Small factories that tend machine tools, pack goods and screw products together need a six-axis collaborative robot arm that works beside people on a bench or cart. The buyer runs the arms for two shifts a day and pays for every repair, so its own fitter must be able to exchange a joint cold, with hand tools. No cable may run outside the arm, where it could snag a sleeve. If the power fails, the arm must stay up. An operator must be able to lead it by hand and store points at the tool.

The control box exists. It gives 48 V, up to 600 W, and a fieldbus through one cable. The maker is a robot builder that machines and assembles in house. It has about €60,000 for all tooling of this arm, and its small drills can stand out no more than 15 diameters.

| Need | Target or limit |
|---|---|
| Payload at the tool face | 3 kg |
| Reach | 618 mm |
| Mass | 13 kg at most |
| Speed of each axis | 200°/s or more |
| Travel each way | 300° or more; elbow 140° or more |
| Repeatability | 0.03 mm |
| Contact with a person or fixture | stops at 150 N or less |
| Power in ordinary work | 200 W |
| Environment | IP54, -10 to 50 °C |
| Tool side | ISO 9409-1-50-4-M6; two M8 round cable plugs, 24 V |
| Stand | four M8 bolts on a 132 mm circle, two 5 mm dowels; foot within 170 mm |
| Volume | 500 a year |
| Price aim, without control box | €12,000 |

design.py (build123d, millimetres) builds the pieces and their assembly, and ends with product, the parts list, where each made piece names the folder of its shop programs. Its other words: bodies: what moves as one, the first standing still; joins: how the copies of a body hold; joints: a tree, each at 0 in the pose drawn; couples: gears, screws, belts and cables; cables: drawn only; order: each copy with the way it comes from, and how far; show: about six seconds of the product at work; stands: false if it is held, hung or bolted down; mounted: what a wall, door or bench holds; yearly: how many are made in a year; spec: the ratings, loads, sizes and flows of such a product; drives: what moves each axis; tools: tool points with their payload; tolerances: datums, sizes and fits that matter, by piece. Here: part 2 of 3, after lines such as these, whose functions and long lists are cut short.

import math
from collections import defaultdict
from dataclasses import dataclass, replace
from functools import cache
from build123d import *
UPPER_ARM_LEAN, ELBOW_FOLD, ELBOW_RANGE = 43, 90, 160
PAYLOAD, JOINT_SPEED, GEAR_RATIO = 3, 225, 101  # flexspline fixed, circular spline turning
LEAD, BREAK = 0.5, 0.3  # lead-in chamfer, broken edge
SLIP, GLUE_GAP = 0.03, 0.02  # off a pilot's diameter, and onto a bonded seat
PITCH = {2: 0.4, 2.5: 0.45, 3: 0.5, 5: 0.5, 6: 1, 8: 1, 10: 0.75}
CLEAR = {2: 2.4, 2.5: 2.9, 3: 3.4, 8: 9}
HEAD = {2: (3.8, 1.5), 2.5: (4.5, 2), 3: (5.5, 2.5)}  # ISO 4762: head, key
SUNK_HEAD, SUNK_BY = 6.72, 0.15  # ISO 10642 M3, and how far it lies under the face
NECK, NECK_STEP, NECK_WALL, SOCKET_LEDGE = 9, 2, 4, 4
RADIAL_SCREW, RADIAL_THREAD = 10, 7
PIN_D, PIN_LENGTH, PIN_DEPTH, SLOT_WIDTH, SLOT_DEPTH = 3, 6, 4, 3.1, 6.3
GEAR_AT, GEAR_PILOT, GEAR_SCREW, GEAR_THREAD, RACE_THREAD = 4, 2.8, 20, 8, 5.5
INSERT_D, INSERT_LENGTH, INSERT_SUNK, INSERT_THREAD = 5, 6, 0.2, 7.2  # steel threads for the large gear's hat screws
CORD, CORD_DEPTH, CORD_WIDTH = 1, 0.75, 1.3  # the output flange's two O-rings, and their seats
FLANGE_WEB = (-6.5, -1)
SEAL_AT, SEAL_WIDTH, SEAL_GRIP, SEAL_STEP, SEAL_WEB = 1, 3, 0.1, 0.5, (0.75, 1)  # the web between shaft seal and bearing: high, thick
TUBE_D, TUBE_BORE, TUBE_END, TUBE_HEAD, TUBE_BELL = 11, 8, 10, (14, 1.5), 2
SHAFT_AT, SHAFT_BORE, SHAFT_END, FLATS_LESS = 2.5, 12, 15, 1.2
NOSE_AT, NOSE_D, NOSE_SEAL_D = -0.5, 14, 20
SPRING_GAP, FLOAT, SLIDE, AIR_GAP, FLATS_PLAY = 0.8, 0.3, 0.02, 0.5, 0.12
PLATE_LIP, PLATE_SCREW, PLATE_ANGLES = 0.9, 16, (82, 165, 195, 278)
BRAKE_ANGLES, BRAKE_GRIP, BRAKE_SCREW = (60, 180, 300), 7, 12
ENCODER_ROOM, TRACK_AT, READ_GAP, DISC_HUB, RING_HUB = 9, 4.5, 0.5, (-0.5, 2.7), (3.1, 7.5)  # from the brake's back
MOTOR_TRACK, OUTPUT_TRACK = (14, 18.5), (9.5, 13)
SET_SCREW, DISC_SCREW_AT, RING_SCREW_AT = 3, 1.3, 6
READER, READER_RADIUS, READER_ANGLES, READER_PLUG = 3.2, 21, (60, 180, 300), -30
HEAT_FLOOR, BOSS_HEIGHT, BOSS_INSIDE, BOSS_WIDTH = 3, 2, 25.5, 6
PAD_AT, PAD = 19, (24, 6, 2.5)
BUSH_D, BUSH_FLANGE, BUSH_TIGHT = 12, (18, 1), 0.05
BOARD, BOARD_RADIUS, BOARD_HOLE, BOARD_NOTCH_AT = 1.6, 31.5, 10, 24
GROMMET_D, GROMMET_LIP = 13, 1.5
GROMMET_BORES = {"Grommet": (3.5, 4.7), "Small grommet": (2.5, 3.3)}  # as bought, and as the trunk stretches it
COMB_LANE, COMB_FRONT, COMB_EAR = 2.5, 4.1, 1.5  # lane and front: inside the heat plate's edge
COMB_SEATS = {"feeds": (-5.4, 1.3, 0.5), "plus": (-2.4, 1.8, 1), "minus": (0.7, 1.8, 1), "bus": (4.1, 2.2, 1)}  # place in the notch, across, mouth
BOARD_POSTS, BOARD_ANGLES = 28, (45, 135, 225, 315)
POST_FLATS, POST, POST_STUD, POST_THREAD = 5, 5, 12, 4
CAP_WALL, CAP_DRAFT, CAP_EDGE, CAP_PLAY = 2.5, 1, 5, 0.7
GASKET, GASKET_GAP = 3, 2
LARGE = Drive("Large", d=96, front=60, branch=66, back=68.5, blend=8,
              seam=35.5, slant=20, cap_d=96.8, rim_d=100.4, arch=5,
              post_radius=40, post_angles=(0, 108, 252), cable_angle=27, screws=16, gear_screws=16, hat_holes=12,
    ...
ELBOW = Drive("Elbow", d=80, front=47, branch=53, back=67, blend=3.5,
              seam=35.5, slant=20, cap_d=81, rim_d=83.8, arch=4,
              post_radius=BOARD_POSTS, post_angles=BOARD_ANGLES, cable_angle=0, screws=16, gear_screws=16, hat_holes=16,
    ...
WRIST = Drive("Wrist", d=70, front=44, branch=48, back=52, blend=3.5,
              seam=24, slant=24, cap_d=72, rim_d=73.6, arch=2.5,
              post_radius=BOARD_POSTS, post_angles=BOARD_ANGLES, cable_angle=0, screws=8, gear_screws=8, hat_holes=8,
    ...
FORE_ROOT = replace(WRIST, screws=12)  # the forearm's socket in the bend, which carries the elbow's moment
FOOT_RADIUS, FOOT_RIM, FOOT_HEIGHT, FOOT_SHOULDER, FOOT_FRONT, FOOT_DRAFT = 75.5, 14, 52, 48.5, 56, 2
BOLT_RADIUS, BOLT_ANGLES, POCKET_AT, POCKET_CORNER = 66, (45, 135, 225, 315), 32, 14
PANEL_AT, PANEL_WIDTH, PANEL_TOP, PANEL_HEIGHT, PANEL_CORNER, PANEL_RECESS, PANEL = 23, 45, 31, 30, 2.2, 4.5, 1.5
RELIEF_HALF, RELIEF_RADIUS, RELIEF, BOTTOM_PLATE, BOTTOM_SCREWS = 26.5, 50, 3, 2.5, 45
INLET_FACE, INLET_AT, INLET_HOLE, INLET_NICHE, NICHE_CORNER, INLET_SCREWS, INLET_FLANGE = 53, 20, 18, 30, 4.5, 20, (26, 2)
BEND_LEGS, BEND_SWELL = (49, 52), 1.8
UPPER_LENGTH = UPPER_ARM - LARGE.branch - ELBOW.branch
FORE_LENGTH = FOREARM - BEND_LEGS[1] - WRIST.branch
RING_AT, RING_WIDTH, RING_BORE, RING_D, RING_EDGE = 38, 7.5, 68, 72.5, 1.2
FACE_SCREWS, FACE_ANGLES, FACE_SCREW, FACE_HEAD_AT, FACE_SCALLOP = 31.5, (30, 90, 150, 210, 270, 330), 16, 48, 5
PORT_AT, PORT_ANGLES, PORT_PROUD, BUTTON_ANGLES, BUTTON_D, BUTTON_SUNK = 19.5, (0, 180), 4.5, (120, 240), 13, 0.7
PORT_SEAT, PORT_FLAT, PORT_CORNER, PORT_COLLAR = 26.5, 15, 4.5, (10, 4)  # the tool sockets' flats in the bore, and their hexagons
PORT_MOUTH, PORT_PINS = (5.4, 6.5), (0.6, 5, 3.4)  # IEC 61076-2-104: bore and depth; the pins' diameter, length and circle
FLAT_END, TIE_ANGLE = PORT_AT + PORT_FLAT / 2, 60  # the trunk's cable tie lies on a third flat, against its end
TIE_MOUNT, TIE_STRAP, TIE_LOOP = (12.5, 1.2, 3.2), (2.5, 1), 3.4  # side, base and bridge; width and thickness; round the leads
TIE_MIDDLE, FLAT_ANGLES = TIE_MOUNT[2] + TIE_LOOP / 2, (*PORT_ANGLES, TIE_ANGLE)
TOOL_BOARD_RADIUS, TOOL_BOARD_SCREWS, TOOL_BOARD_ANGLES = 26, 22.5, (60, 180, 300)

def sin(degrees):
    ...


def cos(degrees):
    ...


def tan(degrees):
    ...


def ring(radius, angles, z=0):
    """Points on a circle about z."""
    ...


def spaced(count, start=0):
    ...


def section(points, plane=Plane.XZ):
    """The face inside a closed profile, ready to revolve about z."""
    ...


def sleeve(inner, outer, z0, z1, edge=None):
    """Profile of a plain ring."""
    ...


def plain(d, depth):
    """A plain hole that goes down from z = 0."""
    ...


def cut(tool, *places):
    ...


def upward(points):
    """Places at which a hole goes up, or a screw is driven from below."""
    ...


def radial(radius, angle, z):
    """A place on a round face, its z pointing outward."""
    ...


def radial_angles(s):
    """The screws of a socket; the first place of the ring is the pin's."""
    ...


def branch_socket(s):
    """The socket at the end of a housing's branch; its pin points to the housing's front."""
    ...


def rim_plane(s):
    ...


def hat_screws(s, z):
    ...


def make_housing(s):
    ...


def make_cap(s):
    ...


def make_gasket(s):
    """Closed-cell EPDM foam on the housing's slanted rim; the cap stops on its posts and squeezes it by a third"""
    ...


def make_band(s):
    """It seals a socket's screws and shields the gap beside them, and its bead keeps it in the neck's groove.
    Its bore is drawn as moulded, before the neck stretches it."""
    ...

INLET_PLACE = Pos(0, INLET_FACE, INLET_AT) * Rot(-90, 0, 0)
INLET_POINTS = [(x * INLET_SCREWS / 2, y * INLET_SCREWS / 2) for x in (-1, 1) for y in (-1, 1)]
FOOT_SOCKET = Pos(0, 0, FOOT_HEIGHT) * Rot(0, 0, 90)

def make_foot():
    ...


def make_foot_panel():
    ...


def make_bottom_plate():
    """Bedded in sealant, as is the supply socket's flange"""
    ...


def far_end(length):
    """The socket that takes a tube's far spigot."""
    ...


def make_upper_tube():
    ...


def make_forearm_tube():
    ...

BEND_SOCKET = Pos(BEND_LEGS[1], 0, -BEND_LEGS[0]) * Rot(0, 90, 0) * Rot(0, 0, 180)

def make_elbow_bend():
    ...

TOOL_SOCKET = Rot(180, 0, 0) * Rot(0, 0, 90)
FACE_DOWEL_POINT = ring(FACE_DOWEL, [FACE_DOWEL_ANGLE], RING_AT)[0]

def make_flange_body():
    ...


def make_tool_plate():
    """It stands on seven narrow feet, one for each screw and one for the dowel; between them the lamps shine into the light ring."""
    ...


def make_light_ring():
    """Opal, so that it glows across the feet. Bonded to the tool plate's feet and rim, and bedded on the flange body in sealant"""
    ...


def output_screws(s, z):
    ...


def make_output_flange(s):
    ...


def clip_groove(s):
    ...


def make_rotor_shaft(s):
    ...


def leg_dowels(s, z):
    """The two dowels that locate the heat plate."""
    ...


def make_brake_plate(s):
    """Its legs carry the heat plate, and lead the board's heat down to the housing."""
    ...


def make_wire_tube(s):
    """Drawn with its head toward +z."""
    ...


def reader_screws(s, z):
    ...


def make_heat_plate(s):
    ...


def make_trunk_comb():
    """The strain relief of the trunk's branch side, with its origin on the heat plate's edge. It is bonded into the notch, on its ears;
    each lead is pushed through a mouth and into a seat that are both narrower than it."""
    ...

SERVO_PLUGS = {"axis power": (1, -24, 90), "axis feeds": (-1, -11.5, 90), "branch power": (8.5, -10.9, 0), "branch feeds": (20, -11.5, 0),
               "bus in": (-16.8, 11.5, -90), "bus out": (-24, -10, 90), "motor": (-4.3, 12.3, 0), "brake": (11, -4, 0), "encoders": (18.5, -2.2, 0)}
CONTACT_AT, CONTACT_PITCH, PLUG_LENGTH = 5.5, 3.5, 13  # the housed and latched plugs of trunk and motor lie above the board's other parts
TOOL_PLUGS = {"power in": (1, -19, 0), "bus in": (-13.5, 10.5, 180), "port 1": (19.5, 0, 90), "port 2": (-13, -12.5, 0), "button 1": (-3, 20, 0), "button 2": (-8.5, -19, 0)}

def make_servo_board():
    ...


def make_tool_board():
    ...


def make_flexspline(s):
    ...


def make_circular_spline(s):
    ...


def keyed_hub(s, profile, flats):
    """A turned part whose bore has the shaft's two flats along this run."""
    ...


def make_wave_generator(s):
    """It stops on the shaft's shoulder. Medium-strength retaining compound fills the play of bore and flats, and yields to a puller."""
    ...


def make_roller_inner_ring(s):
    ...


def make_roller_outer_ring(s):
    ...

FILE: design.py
# Bought: motor, bearings, seals, brake and encoders

def make_stator(s):
    bore, r, end = s.stator_bore / 2, s.stator_d / 2 - SLIP / 2, s.stack_at + s.stack
    coil, low, high = s.stator_d / 2 - 2.25, s.stack_at - s.end_turns, end + s.end_turns
    with BuildPart() as stator:
        revolve(section([(bore, s.stack_at), (bore + 1, s.stack_at), (bore + 1, low, -1.5), (coil, low, -1.5), (coil, s.stack_at), (r, s.stack_at, BREAK),
                         (r, end, BREAK), (coil, end), (coil, high, -1.5), (bore + 1, high, -1.5), (bore + 1, end), (bore, end)]), Axis.Z)
    return stator.part


def make_magnet_rotor(s):
    with BuildPart() as rotor:
        revolve(section(sleeve(s.rotor_r, s.stator_bore / 2 - AIR_GAP, s.stack_at, s.stack_at + s.stack, 2 * LEAD)), Axis.Z)
    return rotor.part


def bearing_split(s):
    return s.journal / 2 + 0.32 * (s.bearing_d - s.journal) / 2


def make_bearing_inner(s):
    with BuildPart() as race:
        revolve(section(sleeve(s.journal / 2, bearing_split(s), 0, s.bearing_width, BREAK)), Axis.Z)
    return race.part


def make_bearing_outer(s):
    with BuildPart() as race:
        revolve(section(sleeve(bearing_split(s) + 0.05, s.bearing_d / 2, 0, s.bearing_width, BREAK)), Axis.Z)
    return race.part


def lip_seal(shaft, bore, width):
    """A rubber-cased lip seal, its case drawn into the bore and its lip into the shaft. It opens toward +z."""
    case, lip = bore + SEAL_GRIP, shaft - SEAL_GRIP
    with BuildPart() as seal:
        revolve(section([(shaft + 0.4, 0), (case, 0, BREAK), (case, width, BREAK), (bore - 1, width), (bore - 1, 1), (shaft + 1, 1), (shaft + 0.8, width - 0.4),
                         (lip, width - 0.4), (lip, width - 1)]), Axis.Z)
    return seal.part


def make_shaft_seal(s):
    return lip_seal(s.journal / 2, s.seal_r, s.seal_width)


def make_output_seal(s):
    return lip_seal(s.socket_r, s.output_seal_r, SEAL_WIDTH)


def make_nose_seal():
    return lip_seal(NOSE_D / 2, NOSE_SEAL_D / 2, SEAL_WIDTH)


def o_ring_bores(s):
    """The O-rings inside and outside the output flange's screws."""
    return {"face": 2 * (s.face_ring_r - CORD), "pilot": s.spline_d}


def make_o_ring(s, seat):
    """Drawn round; its seat squeezes it by a quarter."""
    with BuildPart() as o_ring:
        Torus((o_ring_bores(s)[seat] + CORD) / 2, CORD / 2)
    return o_ring.part


def make_wave_spring(s):
    """Between the brake and the rear bearing's sliding outer ring, it preloads both bearings.
    It is waved and 2 high when free, but drawn as a flat ring two tenths higher than its gap"""
    with BuildPart() as spring:
        revolve(section(sleeve(s.bearing_d / 2 - 2.3, s.bearing_d / 2 - 0.3, 0, SPRING_GAP + 0.2)), Axis.Z)
    return spring.part


def make_circlip(s):
    floor = clip_groove(s)[0]
    with BuildPart() as clip:
        with BuildSketch():
            with Locations((-0.4, 0)):
                Circle(floor + 1.8)
            with Locations(*ring(floor + 1.6, (-17, 17))):
                Circle(1.7)
                Circle(0.7, mode=Mode.SUBTRACT)
            Circle(floor, mode=Mode.SUBTRACT)
            with Locations((floor, 0)):
                Rectangle(8, 2, mode=Mode.SUBTRACT)
        extrude(amount=s.clip[0])
    return clip.part


def make_brake(s):
    """Friction plate, armature, springs and coil; the springs clamp the disc until the coil is fed."""
    r, slot = s.brake_d / 2, s.brake_radius - 3
    with BuildPart() as brake:
        revolve(section([(s.lip_r, 0), (r, 0, BREAK), (r, s.brake_height, LEAD), (s.lip_r, s.brake_height), (s.lip_r, 4.5), (slot, 4.5), (slot, 2), (s.lip_r, 2)]), Axis.Z)
        cut(plain(CLEAR[2.5], s.brake_height), *ring(s.brake_radius, BRAKE_ANGLES, s.brake_height))
        cut(plain(5, s.brake_height - BRAKE_GRIP), *ring(s.brake_radius, BRAKE_ANGLES, s.brake_height))
    return brake.part


def make_brake_disc(s):
    """Only the hub is bonded to the shaft; the friction disc floats on the hub's spline. Drawn as one"""
    hub, disc, end = s.journal / 2 + 1.3, s.brake_radius - 3.5, s.brake_height - 1.2
    return keyed_hub(s, [(s.hub_r, 0, BREAK), (hub, 0), (hub, 2.15), (disc, 2.15), (disc, 4.35), (hub, 4.35), (hub, end), (s.hub_r, end)], (1, end))


def make_motor_encoder_disc():
    """z = 0 at the brake's back, as for the ring. The key reaches its set screw through a slot under the track."""
    bore, (low, top), (inner, outer) = SHAFT_END / 2, DISC_HUB, MOTOR_TRACK
    hub = bore + SET_SCREW
    with BuildPart() as disc:
        revolve(section([(bore, low, BREAK), (hub, low), (hub, top - 1), (outer, top - 1), (outer, TRACK_AT), (inner, TRACK_AT), (inner, top), (bore, top)]), Axis.Z)
        with Locations((-hub, 0, top)):
            Box(outer, 3, top, align=(Align.MAX, Align.CENTER, Align.MAX), mode=Mode.SUBTRACT)
        cut(plain(2, SET_SCREW + 1), radial(hub, 180, DISC_SCREW_AT))
    return disc.part


def make_output_encoder_ring():
    bore, (low, top), outer = TUBE_END / 2, RING_HUB, OUTPUT_TRACK[1]
    hub = bore + SET_SCREW
    with BuildPart() as track:
        revolve(section([(bore, low, BREAK), (outer, low), (outer, TRACK_AT), (hub, TRACK_AT), (hub, top), (bore, top)]), Axis.Z)
        cut(plain(2, SET_SCREW + 1), radial(hub, 180, RING_SCREW_AT))
    return track.part


def make_encoder_reader():
    """A ring of circuit board that hangs from z = 0, centred by the bush's flange. Two opposed heads read the output ring, so that
    a sideways shift of the ring cancels; the third reads the motor's disc. Board and spacers are drawn as one"""
    heads = ring(sum(OUTPUT_TRACK) / 2, (90, 270), -READER) + ring(sum(MOTOR_TRACK) / 2, [180], -READER)
    under = Align.CENTER, Align.CENTER, Align.MAX
    with BuildPart() as reader:
        revolve(section(sleeve(BUSH_FLANGE[0] / 2 + 0.05, READER_RADIUS + 2.5, -READER, 0)), Axis.Z)
        cut(plain(CLEAR[2], READER), *ring(READER_RADIUS, READER_ANGLES))
        with Locations(*heads):
            Box(3.5, 3.5, ENCODER_ROOM - TRACK_AT - READ_GAP - READER, align=under)
        with Locations(Rot(0, 0, READER_PLUG) * Pos(READER_RADIUS, 0, -READER)):
            Box(3.5, 7, 2, align=under)
    return reader.part


def make_tube_bush():
    """z = 0 on its flange's seat."""
    bore, r, (flange, thick) = TUBE_END / 2, (BUSH_D + BUSH_TIGHT) / 2, BUSH_FLANGE
    with BuildPart() as bush:
        revolve(section([(bore, -thick, BREAK), (flange / 2, -thick), (flange / 2, 0), (r, 0), (r, HEAT_FLOOR, BREAK), (bore, HEAT_FLOOR)]), Axis.Z)
    return bush.part


def make_gap_pad():
    """Under the bridge, between board and heat plate; drawn before the board squeezes it."""
    with BuildPart() as pad:
        Box(*PAD, align=(Align.CENTER, Align.CENTER, Align.MIN))
    return pad.part


def make_grommet(piece):
    """In the servo board's middle it grips the trunk, so that no twist reaches the plugs. Once it is out, they pass edgewise through
    the hole, and the board lifts off. Drawn without its slit, and with the bore as the trunk stretches it"""
    bore, lip, top = GROMMET_BORES[piece][1] / 2, GROMMET_D / 2, BOARD + GROMMET_LIP
    with BuildPart() as grommet:
        revolve(section([(bore, -GROMMET_LIP, -0.8), (lip, -GROMMET_LIP, -1), (lip, 0), (BOARD_HOLE / 2, 0), (BOARD_HOLE / 2, BOARD), (lip, BOARD),
                         (lip, top, -1), (bore, top, -0.8)]), Axis.Z)
    return grommet.part


def make_cable_tie():
    """The grip of the trunk's last length in the tool flange: a mount that is bonded on z = 0, and a strap that is pulled tight round the leads,
    which run along y. Drawn as one"""
    (side, base, bridge), (width, thick) = TIE_MOUNT, TIE_STRAP
    standing = Align.CENTER, Align.CENTER, Align.MIN
    with BuildPart() as tie:
        Box(side, side, base, align=standing)
        Box(2 * width, 2 * width, bridge, align=standing)
        with BuildSketch(Plane.XZ):
            with Locations((0, TIE_MIDDLE)):
                Circle(TIE_LOOP / 2 + thick)
                Circle(TIE_LOOP / 2, mode=Mode.SUBTRACT)
        extrude(amount=width / 2, both=True)
    return tie.part


# Bought: posts, screws, pins, sockets and buttons

def make_cap_post():
    """A brass M3 spacer that stands on z = 0. A dry nylon patch locks its stud, since it touches the PC-ABS cap."""
    with BuildPart() as post:
        with BuildSketch():
            RegularPolygon(POST_FLATS / 2, 6, major_radius=False, rotation=30)
        extrude(amount=POST)
        add(plain(3, POST_STUD))
        cut(plain(3, POST_THREAD), (0, 0, POST))
    return post.part


def make_gear_insert():
    """A slotted steel bush, M3 inside and M5 x 0.5 outside, that goes down from z = 0. The large gear's screws stand close to the wall of its deep seat,
    where only a stouter drill and tap than M3's reach down. It is set just under the seat, so that the hat bears on the housing"""
    with BuildPart() as insert:
        revolve(section([(1.5, -INSERT_LENGTH), (INSERT_D / 2, -INSERT_LENGTH, LEAD), (INSERT_D / 2, 0), (1.5, 0)]), Axis.Z)
        Box(INSERT_D + 1, 0.8, 0.8, align=(Align.CENTER, Align.CENTER, Align.MAX), mode=Mode.SUBTRACT)
    return insert.part


def key_socket(flats, top, depth):
    with BuildSketch(Plane.XY.offset(top)) as hexagon:
        RegularPolygon(flats / 2, 6, major_radius=False)
    extrude(hexagon.sketch, -depth, mode=Mode.SUBTRACT)


def make_cap_screw(d, length):
    head, key = HEAD[d]
    with BuildPart() as screw:
        revolve(section([(0, -length), (d / 2, -length, 0.12 * d), (d / 2, 0), (head / 2, 0), (head / 2, d, 0.1 * d), (0, d)]), Axis.Z)
        key_socket(key, d, 0.55 * d)
    return screw.part


def make_sunk_screw(length):
    with BuildPart() as screw:
        revolve(section([(0, -length), (1.5, -length, BREAK), (1.5, 1.5 - SUNK_HEAD / 2), (SUNK_HEAD / 2, 0), (0, 0)]), Axis.Z)
        key_socket(2, 0, 1.3)
    return screw.part


def make_set_screw():
    with BuildPart() as screw:
        revolve(section([(0, -SET_SCREW), (1, -SET_SCREW, 0.25), (1, 0), (0, 0)]), Axis.Z)
        key_socket(0.9, 0, 1.2)
    return screw.part


def make_pin():
    with BuildPart() as pin:
        revolve(section([(0, 0), (PIN_D / 2, 0, BREAK), (PIN_D / 2, PIN_LENGTH, BREAK), (0, PIN_LENGTH)]), Axis.Z)
    return pin.part


def make_supply_socket():
    """Square-flange receptacle for the cable from the control box"""
    side, thick = INLET_FLANGE
    with BuildPart() as inlet:
        with BuildSketch():
            RectangleRounded(side, side, 3)
            with Locations(*INLET_POINTS):
                Circle(CLEAR[3] / 2, mode=Mode.SUBTRACT)
        extrude(amount=thick)
        revolve(section([(0, -10), (INLET_HOLE / 2 - 0.2, -10, LEAD), (INLET_HOLE / 2 - 0.2, 0), (10, 0), (10, 14, LEAD), (8, 14), (8, 5), (0, 5)]), Axis.Z)
        with Locations(*ring(5, spaced(9), 8)):
            Cylinder(0.7, 6)
        with Locations((0, 7.6, 9)):
            Box(2, 1.2, 8)
    return inlet.part


def make_tool_socket(pins):
    """M8 x 1 round socket to IEC 61076-2-104, for rear mounting: it is screwed through the wall from inside until its collar is tight on the flat.
    Its thread has sealant, as have the buttons', and its free end takes the cable's nut. Its contacts are pins, and lie sunk in the barrel.
    Drawn without its key"""
    (flats, thick), (mouth, deep), (pin_d, pin_length, pin_circle) = PORT_COLLAR, PORT_MOUTH, PORT_PINS
    floor = PORT_PROUD - deep
    with BuildPart() as port:
        revolve(section([(0, -14), (4, -14, BREAK), (4, PORT_PROUD, LEAD), (mouth / 2, PORT_PROUD), (mouth / 2, floor), (0, floor)]), Axis.Z)
        with BuildSketch(Plane.XY.offset(PORT_SEAT - WRIST.branch_r)):
            RegularPolygon(flats / 2, 6, major_radius=False, rotation=30)
        extrude(amount=-thick)
        with BuildSketch(Plane.XY.offset(floor)):
            with Locations((0, 0), *ring(pin_circle / 2, spaced(pins - 1))):
                Circle(pin_d / 2)
        extrude(amount=pin_length)
    return port.part


def make_button():
    with BuildPart() as button:
        revolve(section([(0, -14), (5, -14, BREAK), (5, 5 - BUTTON_D / 2), (BUTTON_D / 2, 0), (BUTTON_D / 2, 1.4, -0.7), (4.6, 1.4), (4.6, 0.9), (4.2, 0.9),
                         (4.2, 1.8, -0.5), (0, 1.8)]), Axis.Z)
    return button.part


# Where the links stand: H is a drive's housing, O the socket that its output goes into.

def housing_on(socket_place, s):
    """The housing whose branch lies on that spigot."""
    return socket_place * branch_socket(s).inverse()


O1 = FOOT_SOCKET
H1 = O1
O2 = H1 * branch_socket(LARGE)
H2 = O2 * Rot(0, 0, 180 - UPPER_ARM_LEAN)
UPPER_TUBE = H2 * branch_socket(LARGE)
H3 = housing_on(UPPER_TUBE * far_end(UPPER_LENGTH), ELBOW)
O3 = H3 * Rot(0, 0, 180 + ELBOW_FOLD)
FORE_TUBE = O3 * BEND_SOCKET
H4 = housing_on(FORE_TUBE * far_end(FORE_LENGTH), WRIST)
O4 = H4 * Rot(0, 0, ELBOW_FOLD - UPPER_ARM_LEAN + 180)
H5 = housing_on(O4, WRIST)
O5 = H5 * Rot(0, 0, -90)
H6 = housing_on(O5, WRIST)
O6 = H6 * Rot(0, 0, -90)
TOOL = O6 * TOOL_SOCKET.inverse()
TIE = TOOL * radial(PORT_SEAT, TIE_ANGLE, FLAT_END - TIE_MOUNT[0] / 2) * Rot(180, 0, 0)

# Copies, joins and the order of assembly

PLACES, BODIES, JOINS = defaultdict(list), defaultdict(list), []
CLOSING = []  # bands and caps, which go on when the arm stands and its leads are plugged in
JOINTS, COUPLES, DRIVES, CABLES = [], [], [], []
UP, DOWN = (0, 0, 1), (0, 0, -1)


def point(place, at=(0, 0, 0)):
    return [round(v, 3) for v in (place * Pos(*at)).position]


def way(place, toward=UP):
    return [round(v, 5) for v in ((place * Pos(*toward)).position - place.position).normalized()]


def copy(piece, body, place):
    PLACES[piece].append(place)
    BODIES[body].append(name := f"{piece}-{len(PLACES[piece])}")
    return name


def copies(piece, body, frame, places):
    return [copy(piece, body, frame * (p if isinstance(p, Location) else Pos(*p))) for p in places]


def join(a, b, how):
    JOINS.append([a, b, how])
    return a


def put(names, place, toward=UP, travel=140):
    return {"put": [names] if isinstance(names, str) else names, "from": way(place, toward), "travel": travel}


def aside(group, steps, place, toward=UP, travel=140):
    return [{"group": group, "steps": steps}, put("@" + group, place, toward, travel)]


def pinned(spigot, body, s, place):
    """The step that bonds the clocking pin into a spigot."""
    at = place * radial(s.socket_r - PIN_DEPTH, 0, -NECK / 2)
    return put(join(copy("Clocking pin", body, at), spigot, "glue"), at, travel=15)


def dowels(owner, body, frame, points):
    """The step that bonds dowels half way into a face."""
    return put([join(pin, owner, "glue") for pin in copies("Clocking pin", body, frame * Pos(0, 0, -PIN_LENGTH / 2), points)], frame, travel=15)


def set_screw(body, frame, shaft_d, z):
    """The step that fixes an encoder's ring, once a gauge on the brake plate's legs has set its height."""
    at = frame * radial((shaft_d - SLIP) / 2 + SET_SCREW, 180, z)
    return put(copy("Set screw, thread lock", body, at), at, travel=50)


def fastened(owner, body, s, place):
    """The steps that screw a socket to the spigot in it; its band follows at the end."""
    # Every spigot slides in by hand, so that no force goes through gear and bearing, and comes out again for a change of joint.
    # Each screw's 1800 N (1.1 N m) draws the neck to the spigot and seats the head in its cone, where it has no play.
    # Even without friction on the spigot, the peak torque puts no more than 170 N across a screw, and the worst bending 480 N, at the foot.
    # The band is no clamp and doesn't open: it grips by its own stretch, waits on the link while the screws go in, and is rolled over them
    CLOSING.append({"put": [join(copy(f"{s.name} band", body, place), owner, "clamp")], "in_place": "opened"})
    spots = [place * radial(s.neck_r - SUNK_BY, a, -NECK / 2) for a in radial_angles(s)]
    return [put(copy("Socket screw, thread lock", body, at), at, travel=15) for at in spots]


def drive(name, s, H, O, fixed, turning, parent):
    """One drive: its copies, its two hinges, and the steps that build it. Gives its housing and those steps."""
    rotor, size, inner = name + " rotor", s.name, s.inner
    at = lambda z: H * Pos(0, 0, z)
    housing = copy(f"{size} housing", fixed, H)
    stator = join(copy(f"{size} motor stator", fixed, H), housing, "glue")
    shaft = copy(f"{size} rotor shaft", rotor, H)
    magnets = join(copy(f"{size} motor rotor", rotor, H), shaft, "glue")
    plate = copy(f"{size} brake plate", fixed, H)
    front, rear = ([join(copy(f"{inner} bearing inner ring", rotor, at(z)), shaft, "press"), copy(f"{inner} bearing outer ring", fixed, at(z))]
                   for z in (s.front_bearing, s.rear_bearing))
    join(front[1], housing, "glue")
    flexspline, wave = copy(f"{size} flexspline", fixed, H), join(copy(f"{size} wave generator", rotor, H), shaft, "glue")
    spline = copy(f"{size} circular spline", turning, O)
    gear = [flexspline, wave, spline, copy(f"{size} cross roller bearing outer ring", fixed, H), copy(f"{size} cross roller bearing inner ring", turning, O)]
    flange = copy(f"{size} output flange", turning, O)
    tube = join(copy(f"{size} wire tube", turning, O * Rot(180, 0, 0)), flange, "glue")
    heat_plate = copy(f"{inner} heat plate", fixed, at(s.heat_at))
    board = copy("Servo board", fixed, at(s.board_at))
    grommet = copy("Small grommet" if turning == "tool" else "Grommet", fixed, at(s.board_at))
    # A mandrel in the gear's seat centres the shaft while the plate's screws are tightened and the front bearing's bond cures.
    # The gear's screws hold by friction on degreased faces, and are tightened to 2 N m into steel and 1.2 into aluminium.
    steps = [{"put": [housing]}]
    if s.inserts:
        steps.append(put(copies("Gear insert, thread lock", fixed, H, upward(hat_screws(s, s.gear_seat + INSERT_SUNK))), H, DOWN, 50))
    steps += [
        put(stator, H),
        *aside(name + " shaft", [{"put": [shaft]}, put(magnets, H), put(front, H, DOWN)], H),
        *aside(name + " plate", [{"put": [plate]}, dowels(plate, fixed, H, leg_dowels(s, s.heat_at))], H),
        put(rear, H),
        put(copies("Plate screw, thread lock", fixed, H, ring(s.plate_radius, PLATE_ANGLES, s.brake_at)), H),
        put(copy(f"{inner} wave spring", fixed, at(s.brake_at - SPRING_GAP - 0.1)), H),
        put([copy(f"{size} brake", fixed, at(s.brake_at)), join(copy(f"{size} brake disc", rotor, at(s.brake_at)), shaft, "glue")], H),
        put(copies("Brake screw, thread lock", fixed, H, ring(s.brake_radius, BRAKE_ANGLES, s.brake_at + BRAKE_GRIP)), H),
        put(copy("Motor encoder disc", rotor, at(s.brake_top)), H),
        set_screw(rotor, at(s.brake_top), SHAFT_END, DISC_SCREW_AT),
        put(join(copy(f"{inner} shaft seal", fixed, at(s.seal_floor) * Rot(180, 0, 0)), housing, "press"), H, DOWN),
        put(gear, H, DOWN),
        put(copies("Gear screw, thread lock" if s.hat_screw == GEAR_SCREW else "Large gear screw, thread lock", fixed, H, upward(hat_screws(s, s.race_at + 0.5))), H, DOWN),
        put(join(copy(f"{inner} circlip", rotor, at(s.wave_at - s.clip[0])), shaft, "snap"), H, DOWN),
        put(join(copy(f"{size} output seal", fixed, at(SEAL_AT)), housing, "press"), H, DOWN),
        *aside(name + " output", [
            {"put": [flange]},
            put(join(copy("Nose seal", turning, O * Pos(0, 0, FLANGE_WEB[1])), flange, "press"), H, travel=15),
            put(tube, H, DOWN),
            put(copy(f"{size} face O-ring", turning, O * Pos(0, 0, GEAR_AT - CORD_DEPTH / 2)), H, travel=15),
            put(copy(f"{size} pilot O-ring", turning, O * Pos(0, 0, GEAR_AT + CORD_WIDTH / 2)), H, travel=15),
            pinned(flange, turning, s, O)], H, DOWN),
        put(copies("Gear screw, thread lock", turning, O, upward(output_screws(s, s.output_head))), H, DOWN),
        put(copy("Output encoder ring", turning, at(s.brake_top)), H),
        set_screw(turning, at(s.brake_top), TUBE_END, RING_SCREW_AT),
        *aside(name + " reader", [
            {"put": [heat_plate]},
            put(join(copy("Tube bush", fixed, at(s.heat_at)), heat_plate, "press"), H, DOWN),
            put(copy("Encoder reader", fixed, at(s.heat_at) * Rot(0, 0, s.cable_angle)), H, DOWN),
            put(copies("Reader screw, thread lock", fixed, H, upward(reader_screws(s, s.heat_at - READER))), H, DOWN),
            put(join(copy("Trunk comb", fixed, at(s.heat_at + HEAT_FLOOR) * Rot(0, 0, s.cable_angle) * Pos(s.heat_r, 0)), heat_plate, "glue"), H, travel=15),
            put(join(copy("Gap pad", fixed, at(s.heat_at + HEAT_FLOOR) * Pos(0, PAD_AT)), heat_plate, "glue"), H, travel=15)], H),
        *aside(name + " board", [{"put": [board]}, put(join(grommet, board, "snap"), H, travel=15)], H),
        put(copies("Cap post", fixed, H, [Rot(0, 0, a) * Pos(s.post_radius, 0, s.post_at) for a in s.post_angles]), H)]
    if not s.board_on_posts:
        steps.append(put(copies("Cap screw", fixed, H, ring(BOARD_POSTS, BOARD_ANGLES, s.board_at + BOARD)), H))
    CLOSING.extend([put(join(copy(f"{size} cap gasket", fixed, H * rim_plane(s).location * Pos(GASKET_GAP / 2 * tan(s.slant), 0)), housing, "glue"), H, travel=50),
                    put(copy(f"{size} cap", fixed, H), H, travel=60),
                    put(copies("Cap screw", fixed, H, ring(s.post_radius, s.post_angles, s.boss_at + CAP_WALL)), H, travel=25)])
    child, line = turning if parent == fixed else fixed, {"type": "hinge", "at": point(H), "axis": way(H)}
    # No joint has a stop: the ranges are the controller's, which also keeps folded links apart and the arm off the bench
    travel = [-ELBOW_RANGE - ELBOW_FOLD, ELBOW_RANGE - ELBOW_FOLD] if s is ELBOW else [-360, 360]
    JOINTS.extend([{"name": name, "on": parent, "moves": child, **line, "range": travel}, {"name": rotor, "on": fixed, "moves": rotor, **line}])
    ratio, moved = (GEAR_RATIO, spline) if parent == fixed else (-GEAR_RATIO, flexspline)
    COUPLES.append({"follows": rotor, "drive": name, "ratio": ratio, "between": [wave, moved], "unit": True})
    DRIVES.append({"joint": name, "by": [stator, magnets], "rated": s.rated, "peak": s.peak, "speed": JOINT_SPEED, "brake": True})
    return housing, steps


def foot_steps():
    foot, frame = copy("Foot", "base", Pos()), Pos()
    return foot, [
        {"put": [foot]},
        put(join(copy("Foot panel", "base", Pos(0, PANEL_RECESS - FOOT_FRONT, PANEL_AT) * Rot(90, 0, 0)), foot, "glue"), frame, (0, -1, 0), 20),
        put(copy("Supply socket", "base", INLET_PLACE), INLET_PLACE, travel=40),
        put(copies("Cap screw", "base", INLET_PLACE, [(*p, INLET_FLANGE[1]) for p in INLET_POINTS]), INLET_PLACE, travel=40),
        put(copy("Bottom plate", "base", Pos(0, 0, RELIEF - BOTTOM_PLATE)), frame, DOWN, 20),
        put(copies("Socket screw, thread lock", "base", frame, upward(ring(BOTTOM_SCREWS, BOLT_ANGLES, RELIEF - BOTTOM_PLATE))), frame, DOWN, 20)]


def tool_steps():
    """The flange body goes onto the last joint open. The trunk is tied; the leads reach out at the front, where the board is plugged in, and are stowed behind it."""
    body = copy("Flange body", "tool", TOOL)
    ports = [(f"Tool socket {pins} pin", TOOL * radial(WRIST.branch_r, a, PORT_AT)) for pins, a in zip((8, 6), PORT_ANGLES)]
    buttons = [TOOL * radial(WRIST.branch_r - BUTTON_SUNK, a, PORT_AT) for a in BUTTON_ANGLES]
    through_bore = lambda at: [[travel * v for v in way(place, DOWN)] for place, travel in ((at, 16), (TOOL, 30))]
    return [
        *aside("tool flange", [{"put": [body]}, dowels(body, "tool", TOOL, [FACE_DOWEL_POINT]),
                               *[{"put": [copy(piece, "tool", at)], "path": through_bore(at)} for piece, at in ports],
                               *[put(copy("Button", "tool", at), at, travel=25) for at in buttons],
                               {"put": [join(copy("Cable tie", "tool", TIE), body, "glue")], "path": through_bore(TIE * Rot(180, 0, 0))}], TOOL, travel=30),
        *fastened(body, "tool", WRIST, O6),
        put(copy("Tool board", "tool", TOOL * Pos(0, 0, RING_AT)), TOOL, travel=30),
        put(copies("Tool board screw", "tool", TOOL, ring(TOOL_BOARD_SCREWS, TOOL_BOARD_ANGLES, RING_AT + BOARD)), TOOL, travel=30),
        *aside("tool face", [{"put": [plate := copy("Tool plate", "tool", TOOL)]}, put(join(copy("Light ring", "tool", TOOL), plate, "glue"), TOOL, DOWN, 30)], TOOL, travel=30),
        put(copies("Face screw, thread lock", "tool", TOOL, ring(FACE_SCREWS, FACE_ANGLES, FACE_HEAD_AT)), TOOL, travel=30)]


def arm_steps():
    """From the foot outward: each unit is built aside, pushed 9 mm into or onto its mate, and screwed. The trunk's leads are threaded through each
    unit just before, the small plugs one by one and the crimped power contacts without their housing"""
    foot, steps = foot_steps()
    h1, j1 = drive("J1", LARGE, H1, O1, "shoulder", "base", "base")
    steps += aside("J1", j1, O1, travel=30) + fastened(foot, "base", LARGE, O1)
    h2, j2 = drive("J2", LARGE, H2, O2, "upper arm", "shoulder", "shoulder")
    steps += aside("J2", j2, O2, travel=30) + fastened(h1, "shoulder", LARGE, O2)

    tube, top = copy("Upper tube", "upper arm", UPPER_TUBE), H3 * branch_socket(ELBOW)
    steps += aside("upper tube", [{"put": [tube]}, pinned(tube, "upper arm", LARGE, UPPER_TUBE), pinned(tube, "upper arm", ELBOW, top)], UPPER_TUBE, travel=30)
    steps += fastened(h2, "upper arm", LARGE, UPPER_TUBE)
    h3, j3 = drive("J3", ELBOW, H3, O3, "upper arm", "forearm", "upper arm")
    steps += aside("J3", j3, top, DOWN, 30) + fastened(h3, "upper arm", ELBOW, top)

    bend, tube, top = copy("Elbow bend", "forearm", O3), copy("Forearm tube", "forearm", FORE_TUBE), H4 * branch_socket(WRIST)
    steps += [put(bend, O3, DOWN, 30)] + fastened(bend, "forearm", ELBOW, O3)
    steps += aside("forearm tube", [{"put": [tube]}, pinned(tube, "forearm", FORE_ROOT, FORE_TUBE), pinned(tube, "forearm", WRIST, top)], FORE_TUBE, travel=30)
    steps += fastened(bend, "forearm", FORE_ROOT, FORE_TUBE)
    h4, j4 = drive("J4", WRIST, H4, O4, "forearm", "wrist 1", "forearm")
    steps += aside("J4", j4, top, DOWN, 30) + fastened(h4, "forearm", WRIST, top)
    for name, H, O, fixed, turning in (("J5", H5, O5, "wrist 1", "wrist 2"), ("J6", H6, O6, "wrist 2", "tool")):
        housing, joint = drive(name, WRIST, H, O, fixed, turning, fixed)
        steps += aside(name, joint, H * branch_socket(WRIST), DOWN, 30) + fastened(housing, fixed, WRIST, H * branch_socket(WRIST))
    return steps + tool_steps() + CLOSING


ORDER = arm_steps()

# Cables. A route is a list of (body, corner), and each corner is rounded to a little over three diameters.
# Plus and minus are one AWG 16 wire each; the motor's phases are AWG 16, 18 and 22, and the thin wires AWG 28. All are finely stranded, in ETFE.
# The bus is two twisted pairs in a sleeve, and the encoders' lead five wires; each is drawn as one
# A length of the trunk is gripped only at its two ends: at a servo board by a grommet or a comb, in the foot by the supply socket's potting,
# and in the tool flange by a cable tie. Between them its leads lie singly and loose, slide in the wire tube,
# and make an open loop in the next link's mouth, which pays out the millimetre that a full turn takes and swings with the twist.

THIN_WIRE, ENCODER_LEAD, PORT_LEAD, PORT_LOOP = 0.8, 1.4, 2, 16
TRUNK = {"plus": (2, "red rubber", (1, -0.85), COMB_SEATS["plus"][0], 4.4),  # across, colour, place in a wire tube and in a notch, and its loop inside the mouth
         "minus": (2, "black rubber", (-1, -0.85), COMB_SEATS["minus"][0], 6.6),
         "bus": (2.4, "green rubber", (0, 1.1), COMB_SEATS["bus"][0], 2),
         "logic": (THIN_WIRE, "orange rubber", (-1.7, 0.6), COMB_SEATS["feeds"][0] - THIN_WIRE / 2, 8.3),
         "safe": (THIN_WIRE, "white rubber", (1.7, 0.6), COMB_SEATS["feeds"][0] + THIN_WIRE / 2, 9.3)}
LAST_LENGTH = {"bus": ((0, 0.4), 12.5), "logic": ((-0.4, -1.15), 10), "safe": ((0.4, -1.15), 9)}  # place in grommet and tie, and the service loop's radius
TIE_STRAIGHT, SERVICE_AT = 7.5, (21, 25)  # each side of the tie; from where to where the service loop climbs
LOOP_ANGLES, LOOP_DIP, LOOP_AT = range(225, 496, 45), -15.5, -11.3
JOINT_FRAMES = {"J1": (LARGE, H1, O1, "shoulder", "base"), "J2": (LARGE, H2, O2, "upper arm", "shoulder"), "J3": (ELBOW, H3, O3, "upper arm", "forearm"),
                "J4": (WRIST, H4, O4, "forearm", "wrist 1"), "J5": (WRIST, H5, O5, "wrist 1", "wrist 2"), "J6": (WRIST, H6, O6, "wrist 2", "tool")}


def on(body, frame, *points):
    return [(body, (frame * Pos(*p)).position) for p in points]


def lay(d, finish, route):
    stations, spots = [], [spot for _, spot in route]
    headings = [(b - a).normalized() for a, b in zip(spots, spots[1:])]
    for (body, spot), before, after in zip(route, headings[:1] + headings, headings + headings[-1:]):
        reach = 3.2 * d * tan(before.get_angle(after) / 2)
        stations += [(body, spot - before * reach, before), (body, spot + after * reach, after)] if reach > 0.1 else [(body, spot, after)]
    CABLES.append({"d": d, "finish": finish, "through": [[body, [round(v, 2) for v in spot], [round(v, 3) for v in heading]] for body, spot, heading in stations]})


def lane(s, r, aside, z):
    """A place in the notch of a drive's plates."""
    return tuple((Rot(0, 0, s.cable_angle) * Pos(r, aside, z)).position)


def plugged(s, plug, aside, *stations):
    """Places on the way out of a plug of the servo board, each so far ahead and so high over the board."""
    x, y, toward = SERVO_PLUGS[plug]
    return [tuple((Pos(x, y, s.board_at + BOARD) * Rot(0, 0, toward) * Pos(ahead, aside, z)).position) for ahead, z in stations]


def over_board(s, wire, end):
    """A trunk wire from its plug, "in" or "out", to where it turns down; and the height at which it does."""
    side = "axis" if (end == "in") == (s is LARGE) else "branch"
    if wire in ("plus", "minus"):
        points = plugged(s, f"{side} power", {"plus": -0.5, "minus": 0.5}[wire] * CONTACT_PITCH, (0, CONTACT_AT), (PLUG_LENGTH + 3.3 * (side == "branch"), CONTACT_AT))
    elif wire != "bus":
        points = plugged(s, f"{side} feeds", {"logic": -0.6, "safe": 0.6}[wire], (0, 1.2), (5, 3.8))
    elif side == "axis":
        points = plugged(s, f"bus {end}", 0, (0, 1.2), (10, 8))
    else:
        points = plugged(s, f"bus {end}", 0, (0, 1.2), (10, 5)) + [(0, 4.8, s.board_at + BOARD + 5), (14, 4.8, s.board_at + BOARD + 8)]
    return points, points[-1][2]


def through_tube(joint, wire, end, turn=0):
    """From a plug through the grommet, down the hollow axis, and round the loop in the next link's mouth."""
    (s, H, O, fixed, turning), (_, _, place, _, inset) = JOINT_FRAMES[joint], TRUNK[wire]
    place = LAST_LENGTH[wire][0] if turning == "tool" else place
    points, z = over_board(s, wire, end)
    loop = ring(s.mouth_r - inset, LOOP_ANGLES[:1], LOOP_DIP) + ring(s.mouth_r - inset, LOOP_ANGLES[1:], LOOP_AT)
    return (on(fixed, H, *points) + on(fixed, O, (*place, z), (*place, s.heat_at))
            + on(turning, O, (*place, LOOP_DIP)) + on(turning, O * Rot(0, 0, turn), *loop))


def through_comb(joint, wire, end):
    """From a plug through the comb and down to the branch's room."""
    (s, H, _, fixed, _), aside = JOINT_FRAMES[joint], TRUNK[wire][3]
    points, z = over_board(s, wire, end)
    return on(fixed, H, *points, *(lane(s, s.heat_r - COMB_LANE, aside, level) for level in (z, s.brake_at + 8)))


def into_tube(joint, wire, end):
    """On from the comb, through the brake plate's notch and round the stator's sleeve, to the axis of an arm's tube."""
    (s, H, _, fixed, _), (_, _, place, aside, _) = JOINT_FRAMES[joint], TRUNK[wire]
    turn_at = s.stator_d / 2 + 14 if s.cable_angle else s.bore_r - 1.4
    return through_comb(joint, wire, end) + on(fixed, H, lane(s, s.bore_r - 1.9, aside, s.plate_at + 2)) + on(fixed, H * branch_socket(s), (*place, turn_at - s.branch))


def through_tie(wire):
    """Through the tool flange's cable tie, and round a service loop that lets the tool board come out, to its plug."""
    ((aside, up), radius), (low, high) = LAST_LENGTH[wire], SERVICE_AT
    x, y, _ = TOOL_PLUGS["bus in" if wire == "bus" else "power in"]
    x += {"logic": -0.6, "safe": 0.6}.get(wire, 0)
    sweep = (TIE_ANGLE - math.degrees(math.atan2(y, x)) - 240) % 360 + 240
    count = round(sweep / 60)
    loop = [ring(radius, [TIE_ANGLE - sweep * k / count], low + (high - low) * k / count)[0] for k in range(1, count)]
    return (on("tool", TIE, *((aside, along, TIE_MIDDLE - up) for along in (-TIE_STRAIGHT, TIE_STRAIGHT)))
            + on("tool", TOOL, *loop, (x, y, high), (x, y, RING_AT - 3)))


def trunk(wire):
    """Seven lengths, from the supply socket from board to board to the tool flange. The last has no motor rail, and a thin 0 V in place of the safe rail."""
    d, finish, place, *_ = TRUNK[wire]
    inlet = [(reach, place[1], INLET_AT - FOOT_HEIGHT + place[0]) for reach in (INLET_FACE - 10, INLET_FACE - 25)]
    round_bend = on("forearm", O3, (*place, 10 - BEND_LEGS[0]), (BEND_LEGS[1] / 2, place[1], place[0] - BEND_LEGS[0]))
    for route in (on("base", O1, *inlet) + through_tube("J1", wire, "in", 180)[::-1],
                  through_comb("J1", wire, "out") + through_tube("J2", wire, "in")[::-1],
                  into_tube("J2", wire, "out") + into_tube("J3", wire, "in")[::-1],
                  through_tube("J3", wire, "out") + round_bend + into_tube("J4", wire, "in")[::-1],
                  through_tube("J4", wire, "out") + through_comb("J5", wire, "in")[::-1],
                  through_tube("J5", wire, "out") + through_comb("J6", wire, "in")[::-1]):
        lay(d, finish, route)
    if wire in LAST_LENGTH:
        turn = LOOP_ANGLES[-1] - TIE_ANGLE - 60  # the open loop ends 60 degrees before the tie
        lay(d, "black rubber" if wire == "safe" else finish, through_tube("J6", wire, "out", turn) + through_tie(wire))


def drive_leads(s, H, _, body, __):
    """Motor, brake and encoders come up through the notch, inside the trunk."""
    r, top, under = BOARD_NOTCH_AT + 2.5 if s.board_on_posts else s.stator_d / 2 - 1, s.board_at + BOARD, s.heat_at - READER - 1
    for k, colour in ((-1, "yellow"), (0, "white"), (1, "blue")):
        aside, coil = (s.wire + 0.1) * k, s.stator_d / 2 - 3.5
        lay(s.wire, f"{colour} rubber", on(body, H, lane(s, coil, aside, s.plate_at - 0.5), lane(s, r, aside, s.plate_at + 4.5), lane(s, r, aside, top + CONTACT_AT),
                                              *plugged(s, "motor", CONTACT_PITCH * k, (PLUG_LENGTH + 5, CONTACT_AT), (0, CONTACT_AT))))
    for aside, pole, colour in ((-3.8, 0.6, "red"), (-4.8, -0.6, "black")):
        lay(THIN_WIRE, f"{colour} rubber", on(body, H, lane(s, math.sqrt((s.brake_d / 2) ** 2 - aside ** 2), aside, s.brake_top - 3), lane(s, r, aside, s.brake_top - 3),
                                             lane(s, r, aside, top + 3.5), *plugged(s, "brake", pole, (5, 3.5), (0, 1.2))))
    lay(ENCODER_LEAD, "grey rubber", on(body, H, lane(s, READER_RADIUS * cos(READER_PLUG), READER_RADIUS * sin(READER_PLUG), under), lane(s, r, -6.3, under),
                                        lane(s, r, -6.3, top + 4), *plugged(s, "encoders", 0, (0, 1.2))))


def tool_leads():
    """Each makes a service loop, so that the board can be plugged in 40 in front of its seat."""
    ports = [(f"port {n}", angle, 0, PORT_LEAD, 0) for n, angle in enumerate(PORT_ANGLES, 1)]
    buttons = [(f"button {n}", angle, BUTTON_SUNK, THIN_WIRE, pole) for n, angle in enumerate(BUTTON_ANGLES, 1) for pole in (-0.5, 0.5)]
    for plug, angle, sunk_by, d, pole in ports + buttons:
        (x, y, _), back = TOOL_PLUGS[plug], TOOL * radial(WRIST.branch_r - sunk_by - 14, angle, PORT_AT)
        sweep = (math.degrees(math.atan2(y, x)) - angle - 180) % 360 + 180
        loop = [ring(PORT_LOOP - 2 * pole, [angle + sweep * k / 5], PORT_AT + 1.5 * k)[0] for k in (1, 2, 3, 4)]
        lay(d, "grey rubber", on("tool", back, (0, 3 * pole, 0), (0, 3 * pole, -2.5 * d)) + on("tool", TOOL, *loop, (x + pole, y, PORT_AT + 8), (x + pole, y, RING_AT - 3)))


for wire in TRUNK:
    trunk(wire)
for frames in JOINT_FRAMES.values():
    drive_leads(*frames)
tool_leads()


def placed(piece, shape):
    return [place * shape for place in PLACES[piece]]


if __name__ == "__main__":
    assembly = Compound(children=[
        *placed("Foot", make_foot()),  # Foot
        *placed("Foot panel", make_foot_panel()),  # Foot panel
        *placed("Bottom plate", make_bottom_plate()),  # Bottom plate
        *placed("Supply socket", make_supply_socket()),  # Supply socket
        *placed("Upper tube", make_upper_tube()),  # Upper tube
        *placed("Elbow bend", make_elbow_bend()),  # Elbow bend
        *placed("Forearm tube", make_forearm_tube()),  # Forearm tube
        *placed("Large housing", make_housing(LARGE)),  # Large housing
        *placed("Elbow housing", make_housing(ELBOW)),  # Elbow housing
        *placed("Wrist housing", make_housing(WRIST)),  # Wrist housing
        *placed("Large cap", make_cap(LARGE)),  # Large cap
        *placed("Elbow cap", make_cap(ELBOW)),  # Elbow cap
        *placed("Wrist cap", make_cap(WRIST)),  # Wrist cap
        *placed("Large cap gasket", make_gasket(LARGE)),  # Large cap gasket
        *placed("Elbow cap gasket", make_gasket(ELBOW)),  # Elbow cap gasket
        *placed("Wrist cap gasket", make_gasket(WRIST)),  # Wrist cap gasket
        *placed("Large band", make_band(LARGE)),  # Large band
        *placed("Elbow band", make_band(ELBOW)),  # Elbow band
        *placed("Wrist band", make_band(WRIST)),  # Wrist band
        *placed("Large output flange", make_output_flange(LARGE)),  # Large output flange
        *placed("Elbow output flange", make_output_flange(ELBOW)),  # Elbow output flange
        *placed("Wrist output flange", make_output_flange(WRIST)),  # Wrist output flange
        *placed("Large rotor shaft", make_rotor_shaft(LARGE)),  # Large rotor shaft
        *placed("Elbow rotor shaft", make_rotor_shaft(ELBOW)),  # Elbow rotor shaft
        *placed("Wrist rotor shaft", make_rotor_shaft(WRIST)),  # Wrist rotor shaft
        *placed("Large brake plate", make_brake_plate(LARGE)),  # Large brake plate
        *placed("Elbow brake plate", make_brake_plate(ELBOW)),  # Elbow brake plate
        *placed("Wrist brake plate", make_brake_plate(WRIST)),  # Wrist brake plate
        *placed("Large wire tube", make_wire_tube(LARGE)),  # Large wire tube
        *placed("Elbow wire tube", make_wire_tube(ELBOW)),  # Elbow wire tube
        *placed("Wrist wire tube", make_wire_tube(WRIST)),  # Wrist wire tube
        *placed("Large motor stator", make_stator(LARGE)),  # Large motor stator
        *placed("Elbow motor stator", make_stator(ELBOW)),  # Elbow motor stator
        *placed("Wrist motor stator", make_stator(WRIST)),  # Wrist motor stator
        *placed("Large motor rotor", make_magnet_rotor(LARGE)),  # Large motor rotor
        *placed("Elbow motor rotor", make_magnet_rotor(ELBOW)),  # Elbow motor rotor
        *placed("Wrist motor rotor", make_magnet_rotor(WRIST)),  # Wrist motor rotor
        *placed("Large flexspline", make_flexspline(LARGE)),  # Large flexspline
        *placed("Elbow flexspline", make_flexspline(ELBOW)),  # Elbow flexspline
        *placed("Wrist flexspline", make_flexspline(WRIST)),  # Wrist flexspline
        *placed("Large circular spline", make_circular_spline(LARGE)),  # Large circular spline
        *placed("Elbow circular spline", make_circular_spline(ELBOW)),  # Elbow circular spline
        *placed("Wrist circular spline", make_circular_spline(WRIST)),  # Wrist circular spline
        *placed("Large wave generator", make_wave_generator(LARGE)),  # Large wave generator
        *placed("Elbow wave generator", make_wave_generator(ELBOW)),  # Elbow wave generator
        *placed("Wrist wave generator", make_wave_generator(WRIST)),  # Wrist wave generator
        *placed("Large cross roller bearing inner ring", make_roller_inner_ring(LARGE)),  # Large cross roller bearing inner ring
        *placed("Elbow cross roller bearing inner ring", make_roller_inner_ring(ELBOW)),  # Elbow cross roller bearing inner ring
        *placed("Wrist cross roller bearing inner ring", make_roller_inner_ring(WRIST)),  # Wrist cross roller bearing inner ring
        *placed("Large cross roller bearing outer ring", make_roller_outer_ring(LARGE)),  # Large cross roller bearing outer ring
        *placed("Elbow cross roller bearing outer ring", make_roller_outer_ring(ELBOW)),  # Elbow cross roller bearing outer ring
        *placed("Wrist cross roller bearing outer ring", make_roller_outer_ring(WRIST)),  # Wrist cross roller bearing outer ring
        *placed("Large output seal", make_output_seal(LARGE)),  # Large output seal
        *placed("Elbow output seal", make_output_seal(ELBOW)),  # Elbow output seal
        *placed("Wrist output seal", make_output_seal(WRIST)),  # Wrist output seal
        *placed("Large face O-ring", make_o_ring(LARGE, "face")),  # Large face O-ring
        *placed("Elbow face O-ring", make_o_ring(ELBOW, "face")),  # Elbow face O-ring
        *placed("Wrist face O-ring", make_o_ring(WRIST, "face")),  # Wrist face O-ring
        *placed("Large pilot O-ring", make_o_ring(LARGE, "pilot")),  # Large pilot O-ring
        *placed("Elbow pilot O-ring", make_o_ring(ELBOW, "pilot")),  # Elbow pilot O-ring
        *placed("Wrist pilot O-ring", make_o_ring(WRIST, "pilot")),  # Wrist pilot O-ring
        *placed("Large heat plate", make_heat_plate(LARGE)),  # Large heat plate
        *placed("Small heat plate", make_heat_plate(WRIST)),  # Small heat plate
        *placed("Large bearing inner ring", make_bearing_inner(LARGE)),  # Large bearing inner ring
        *placed("Small bearing inner ring", make_bearing_inner(WRIST)),  # Small bearing inner ring
        *placed("Large bearing outer ring", make_bearing_outer(LARGE)),  # Large bearing outer ring
        *placed("Small bearing outer ring", make_bearing_outer(WRIST)),  # Small bearing outer ring
        *placed("Large shaft seal", make_shaft_seal(LARGE)),  # Large shaft seal
        *placed("Small shaft seal", make_shaft_seal(WRIST)),  # Small shaft seal
        *placed("Large wave spring", make_wave_spring(LARGE)),  # Large wave spring
        *placed("Small wave spring", make_wave_spring(WRIST)),  # Small wave spring
        *placed("Large circlip", make_circlip(LARGE)),  # Large circlip
        *placed("Small circlip", make_circlip(WRIST)),  # Small circlip
        *placed("Large brake", make_brake(LARGE)),  # Large brake
        *placed("Elbow brake", make_brake(ELBOW)),  # Elbow brake
        *placed("Wrist brake", make_brake(WRIST)),  # Wrist brake
        *placed("Large brake disc", make_brake_disc(LARGE)),  # Large brake disc
        *placed("Elbow brake disc", make_brake_disc(ELBOW)),  # Elbow brake disc
        *placed("Wrist brake disc", make_brake_disc(WRIST)),  # Wrist brake disc
        *placed("Nose seal", make_nose_seal()),  # Nose seal
        *placed("Cap post", make_cap_post()),  # Cap post
        *placed("Motor encoder disc", make_motor_encoder_disc()),  # Motor encoder disc
        *placed("Output encoder ring", make_output_encoder_ring()),  # Output encoder ring
        *placed("Encoder reader", make_encoder_reader()),  # Encoder reader
        *placed("Tube bush", make_tube_bush()),  # Tube bush
        *placed("Gap pad", make_gap_pad()),  # Gap pad
        *placed("Servo board", make_servo_board()),  # Servo board
        *placed("Grommet", make_grommet("Grommet")),  # Grommet
        *placed("Small grommet", make_grommet("Small grommet")),  # Small grommet
        *placed("Cable tie", make_cable_tie()),  # Cable tie
        *placed("Trunk comb", make_trunk_comb()),  # Trunk comb
        *placed("Flange body", make_flange_body()),  # Flange body
        *placed("Tool plate", make_tool_plate()),  # Tool plate
        *placed("Light ring", make_light_ring()),  # Light ring
        *placed("Tool board", make_tool_board()),  # Tool board
        *placed("Tool socket 8 pin", make_tool_socket(8)),  # Tool socket 8 pin
        *placed("Tool socket 6 pin", make_tool_socket(6)),  # Tool socket 6 pin
        *placed("Button", make_button()),  # Button
        *placed("Clocking pin", make_pin()),  # Clocking pin
        *placed("Gear insert, thread lock", make_gear_insert()),  # Gear insert, thread lock
        *placed("Socket screw, thread lock", make_sunk_screw(RADIAL_SCREW)),  # Socket screw, thread lock
        *placed("Gear screw, thread lock", make_cap_screw(3, GEAR_SCREW)),  # Gear screw, thread lock
        *placed("Large gear screw, thread lock", make_cap_screw(3, LARGE.hat_screw)),  # Large gear screw, thread lock
        *placed("Plate screw, thread lock", make_cap_screw(3, PLATE_SCREW)),  # Plate screw, thread lock
        *placed("Brake screw, thread lock", make_cap_screw(2.5, BRAKE_SCREW)),  # Brake screw, thread lock
        *placed("Reader screw, thread lock", make_cap_screw(2, 6)),  # Reader screw, thread lock
        *placed("Set screw, thread lock", make_set_screw()),  # Set screw, thread lock
        *placed("Cap screw", make_cap_screw(3, 6)),  # Cap screw
        *placed("Tool board screw", make_cap_screw(2.5, 6)),  # Tool board screw
        *placed("Face screw, thread lock", make_cap_screw(2.5, FACE_SCREW)),  # Face screw, thread lock
    ])

PAINT, SHELL, SATIN, BLACK, HARD = "#a9b7c6 paint", "#a9b7c6 plastic", "aluminium", "#1b1b1d anodised", "#6d6f72 anodised"
CAST, BAR = "aluminium A356", "aluminium 6061-T6"
PIECES = {}


def made(name, material, finish):
    PIECES[name] = {"folder": name.lower().replace(" ", "_"), "material": material, "finish": finish}


def bought(name, what, finish, grams, material="steel", **more):
    PIECES[name] = {"bought": what, "finish": finish, "material": material, "grams": round(grams, 1), **more}


def thread(male, d, start, end, pitch=None):
    return {"male": male, "d": d, "pitch": pitch or PITCH[d], "from": list(start), "to": list(end)}


def hub_thread(shaft_d, z):
    return [thread(False, 2, (-shaft_d / 2 - SET_SCREW, 0, z), (-shaft_d / 2, 0, z))]


for piece in (("Foot", CAST, PAINT), ("Elbow bend", CAST, PAINT), ("Foot panel", "aluminium 5052-H32", PAINT), ("Bottom plate", "aluminium 5052-H32", BLACK),
              ("Upper tube", BAR, SATIN), ("Forearm tube", BAR, SATIN), ("Flange body", BAR, BLACK), ("Tool plate", BAR, BLACK),
              ("Light ring", "PC", "#12d8e6 plastic"), ("Trunk comb", "rubber EPDM", "black rubber"), ("Servo board", "FR4", "green plastic"), ("Tool board", "FR4", "green plastic")):
    made(*piece)
for s in (LARGE, ELBOW, WRIST):
    for kind, material, finish in (("housing", CAST, PAINT), ("cap", "PC-ABS", SHELL), ("cap gasket", "foam", "black rubber"), ("band", "silicone", SHELL),
                                   ("output flange", BAR, HARD), ("rotor shaft", "alloy steel 42CrMo4", "steel"), ("brake plate", BAR, SATIN), ("wire tube", BAR, HARD)):
        made(f"{s.name} {kind}", material, finish)
    motor = f"frameless servo motor {s.stator_d} x {s.stack}, 48 V {s.watts} W"
    rotor_grams = round(0.0075 * math.pi * ((s.stator_bore / 2 - AIR_GAP) ** 2 - s.rotor_r ** 2) * s.stack)  # steel and magnets
    bought(f"{s.name} motor stator", motor, "copper", s.motor_grams - rotor_grams)
    bought(f"{s.name} motor rotor", motor, "blackened steel", rotor_grams)
    dynamic, static, tilting = s.ratings
    reducer = (f"strain wave reducer size {s.gear}, ratio 100, hat type, {'catalogue unit' if s is LARGE else 'made to order'} {2 * s.bore_r:g} across, "
               f"with crossed roller bearing of C {dynamic} kN, C0 {static} kN and a tilting moment of {tilting} N m")
    for kind, share in (("flexspline", 0.1), ("circular spline", 0.14), ("wave generator", 0.13), ("cross roller bearing inner ring", 0.28), ("cross roller bearing outer ring", 0.35)):
        bought(f"{s.name} {kind}", reducer, "steel", share * s.gear_grams)
    PIECES[f"{s.name} cross roller bearing inner ring"]["threads"] = [thread(False, 3, a, b) for a, b in zip(output_screws(s, s.race_at), output_screws(s, s.race_at + RACE_THREAD))]
    bought(f"{s.name} output seal", f"rotary lip seal {2 * s.socket_r:g} x {2 * s.output_seal_r:g} x {SEAL_WIDTH}", "black rubber", s.d / 25, "rubber NBR")
    for seat, bore in o_ring_bores(s).items():
        PIECES[f"{s.name} {seat} O-ring"] = {"bought": f"ORING {bore:g}x{CORD}", "finish": "black rubber", "material": "rubber NBR"}
    brake = f"spring-applied electromagnetic brake {s.brake_torque} N m, 24 V"
    bought(f"{s.name} brake", brake, "blackened steel", 0.85 * s.brake_grams)
    bought(f"{s.name} brake disc", brake, "steel", 0.15 * s.brake_grams)
for s, bearing_grams in ((LARGE, 18), (WRIST, 8)):
    made(f"{s.inner} heat plate", BAR, SATIN)
    # The pressed inner ring and the warm rotor use up a normal clearance, and the bearings lie outside the gear's grease.
    bearing = f"deep groove ball bearing {s.bearing}-2Z C3, {s.journal} x {s.bearing_d} x {s.bearing_width}, greased"
    for race, share in (("inner", 0.3), ("outer", 0.7)):
        bought(f"{s.inner} bearing {race} ring", bearing, "steel", share * bearing_grams)
    bought(f"{s.inner} shaft seal", f"rotary lip seal {s.journal} x {2 * s.seal_r:g} x {s.seal_width}", "black rubber", 1, "rubber NBR")
    bought(f"{s.inner} wave spring", f"wave spring washer for a {s.bearing_d} bore", "steel", 1, "spring steel", flexible=True)
    bought(f"{s.inner} circlip", f"circlip DIN 471 {2 * s.hub_r:g} x {s.clip[0]}", "blackened steel", 1, "spring steel", flexible=True)
bought("Nose seal", f"rotary lip seal {NOSE_D} x {NOSE_SEAL_D} x {SEAL_WIDTH}", "black rubber", 1, "rubber NBR")
bought("Cap post", f"hex spacer M3 x {POST}, male-female, long stud with nylon patch", "brass", 1.4, "brass",
       threads=[thread(True, 3, (0, 0, 0), (0, 0, -POST_STUD)), thread(False, 3, (0, 0, POST), (0, 0, POST - POST_THREAD))])
bought("Gear insert, thread lock", f"solid thread insert M3 in M{INSERT_D} x {PITCH[INSERT_D]}, {INSERT_LENGTH} long, slotted, with pre-applied lock", "zinc steel", 0.6,
       threads=[thread(male, d, (0, 0, 0), (0, 0, -INSERT_LENGTH)) for male, d in ((True, INSERT_D), (False, 3))])
# The motor's angle is known at power-up, for commutation and as the fine position; the output ring tells which turn of the motor it is.
# The reader stores the joint's turn when the logic rail fails, and the brake is shut from then on.
encoders = "dual absolute magnetic encoder, motor 17 bit, output 19 bit with non-volatile turn counter, BiSS, 3.3 V"
bought("Motor encoder disc", encoders, "blackened steel", 16, threads=hub_thread(SHAFT_END, DISC_SCREW_AT))
bought("Output encoder ring", encoders, "blackened steel", 8, threads=hub_thread(TUBE_END, RING_SCREW_AT))
bought("Encoder reader", encoders, "green plastic", 6, "FR4")
bought("Tube bush", f"flanged plain bearing bush, steel and PTFE, {TUBE_END} x {BUSH_D} x {HEAT_FLOOR + BUSH_FLANGE[1]}", "steel", 2)
bought("Gap pad", "thermal pad {} x {} x {}, soft, self-adhesive, 3 W/m K".format(*PAD), "grey rubber", 1, "silicone")
for piece, (bore, _) in GROMMET_BORES.items():
    bought(piece, f"split cable grommet, bore {bore}, for a hole of {BOARD_HOLE}", "black rubber", 0.3, "rubber EPDM")
bought("Cable tie", f"cable tie {TIE_STRAP[0]} with its mount {TIE_MOUNT[0]} x {TIE_MOUNT[0]}", "black plastic", 0.4, "PA6")
bought("Supply socket", "flange receptacle, 9 pole, 48 V 20 A and EtherCAT, IP67, with its leads potted in", "nickel", 40, "brass")
for pins, amps in ((8, 0.5), (6, 0.25)):
    bought(f"Tool socket {pins} pin", f"M8 panel connector, rear mounting, {pins} pin, male, 24 V {amps} A, IP67", "nickel", 5, "brass",
           threads=[thread(True, 8, (0, 0, PORT_SEAT - WRIST.branch_r), (0, 0, PORT_PROUD))])
bought("Button", "push button switch M10, momentary, IP67", "stainless steel", 6, "stainless steel", threads=[thread(True, 10, (0, 0, -1.5), (0, 0, -14))])
for piece, what in (("Clocking pin", f"ISO2338 {PIN_D}x{PIN_LENGTH}"), ("Socket screw, thread lock", f"ISO10642 M3x{RADIAL_SCREW}"),
                    ("Gear screw, thread lock", f"ISO4762 M3x{GEAR_SCREW}"), ("Large gear screw, thread lock", f"ISO4762 M3x{LARGE.hat_screw}"),
                    ("Plate screw, thread lock", f"ISO4762 M3x{PLATE_SCREW}"), ("Brake screw, thread lock", f"ISO4762 M2.5x{BRAKE_SCREW}"),
                    ("Reader screw, thread lock", "ISO4762 M2x6"), ("Set screw, thread lock", f"ISO4026 M2x{SET_SCREW}"), ("Cap screw", "ISO4762 M3x6"),
                    ("Tool board screw", "ISO4762 M2.5x6"), ("Face screw, thread lock", f"ISO4762 M2.5x{FACE_SCREW}")):
    PIECES[piece] = {"bought": what, "finish": "blackened steel"}

TOLERANCES = {}


def toleranced(piece, datums, *features, general="ISO 2768-mK"):
    TOLERANCES[piece] = {"general": general, "datums": [list(at) for at in datums], "features": list(features)}


def on_wall(s, place, radius):
    """A point on a socket's or a spigot's wall, between two screws."""
    return point(place, ring(radius, [180 / s.screws], -NECK / 2)[0])
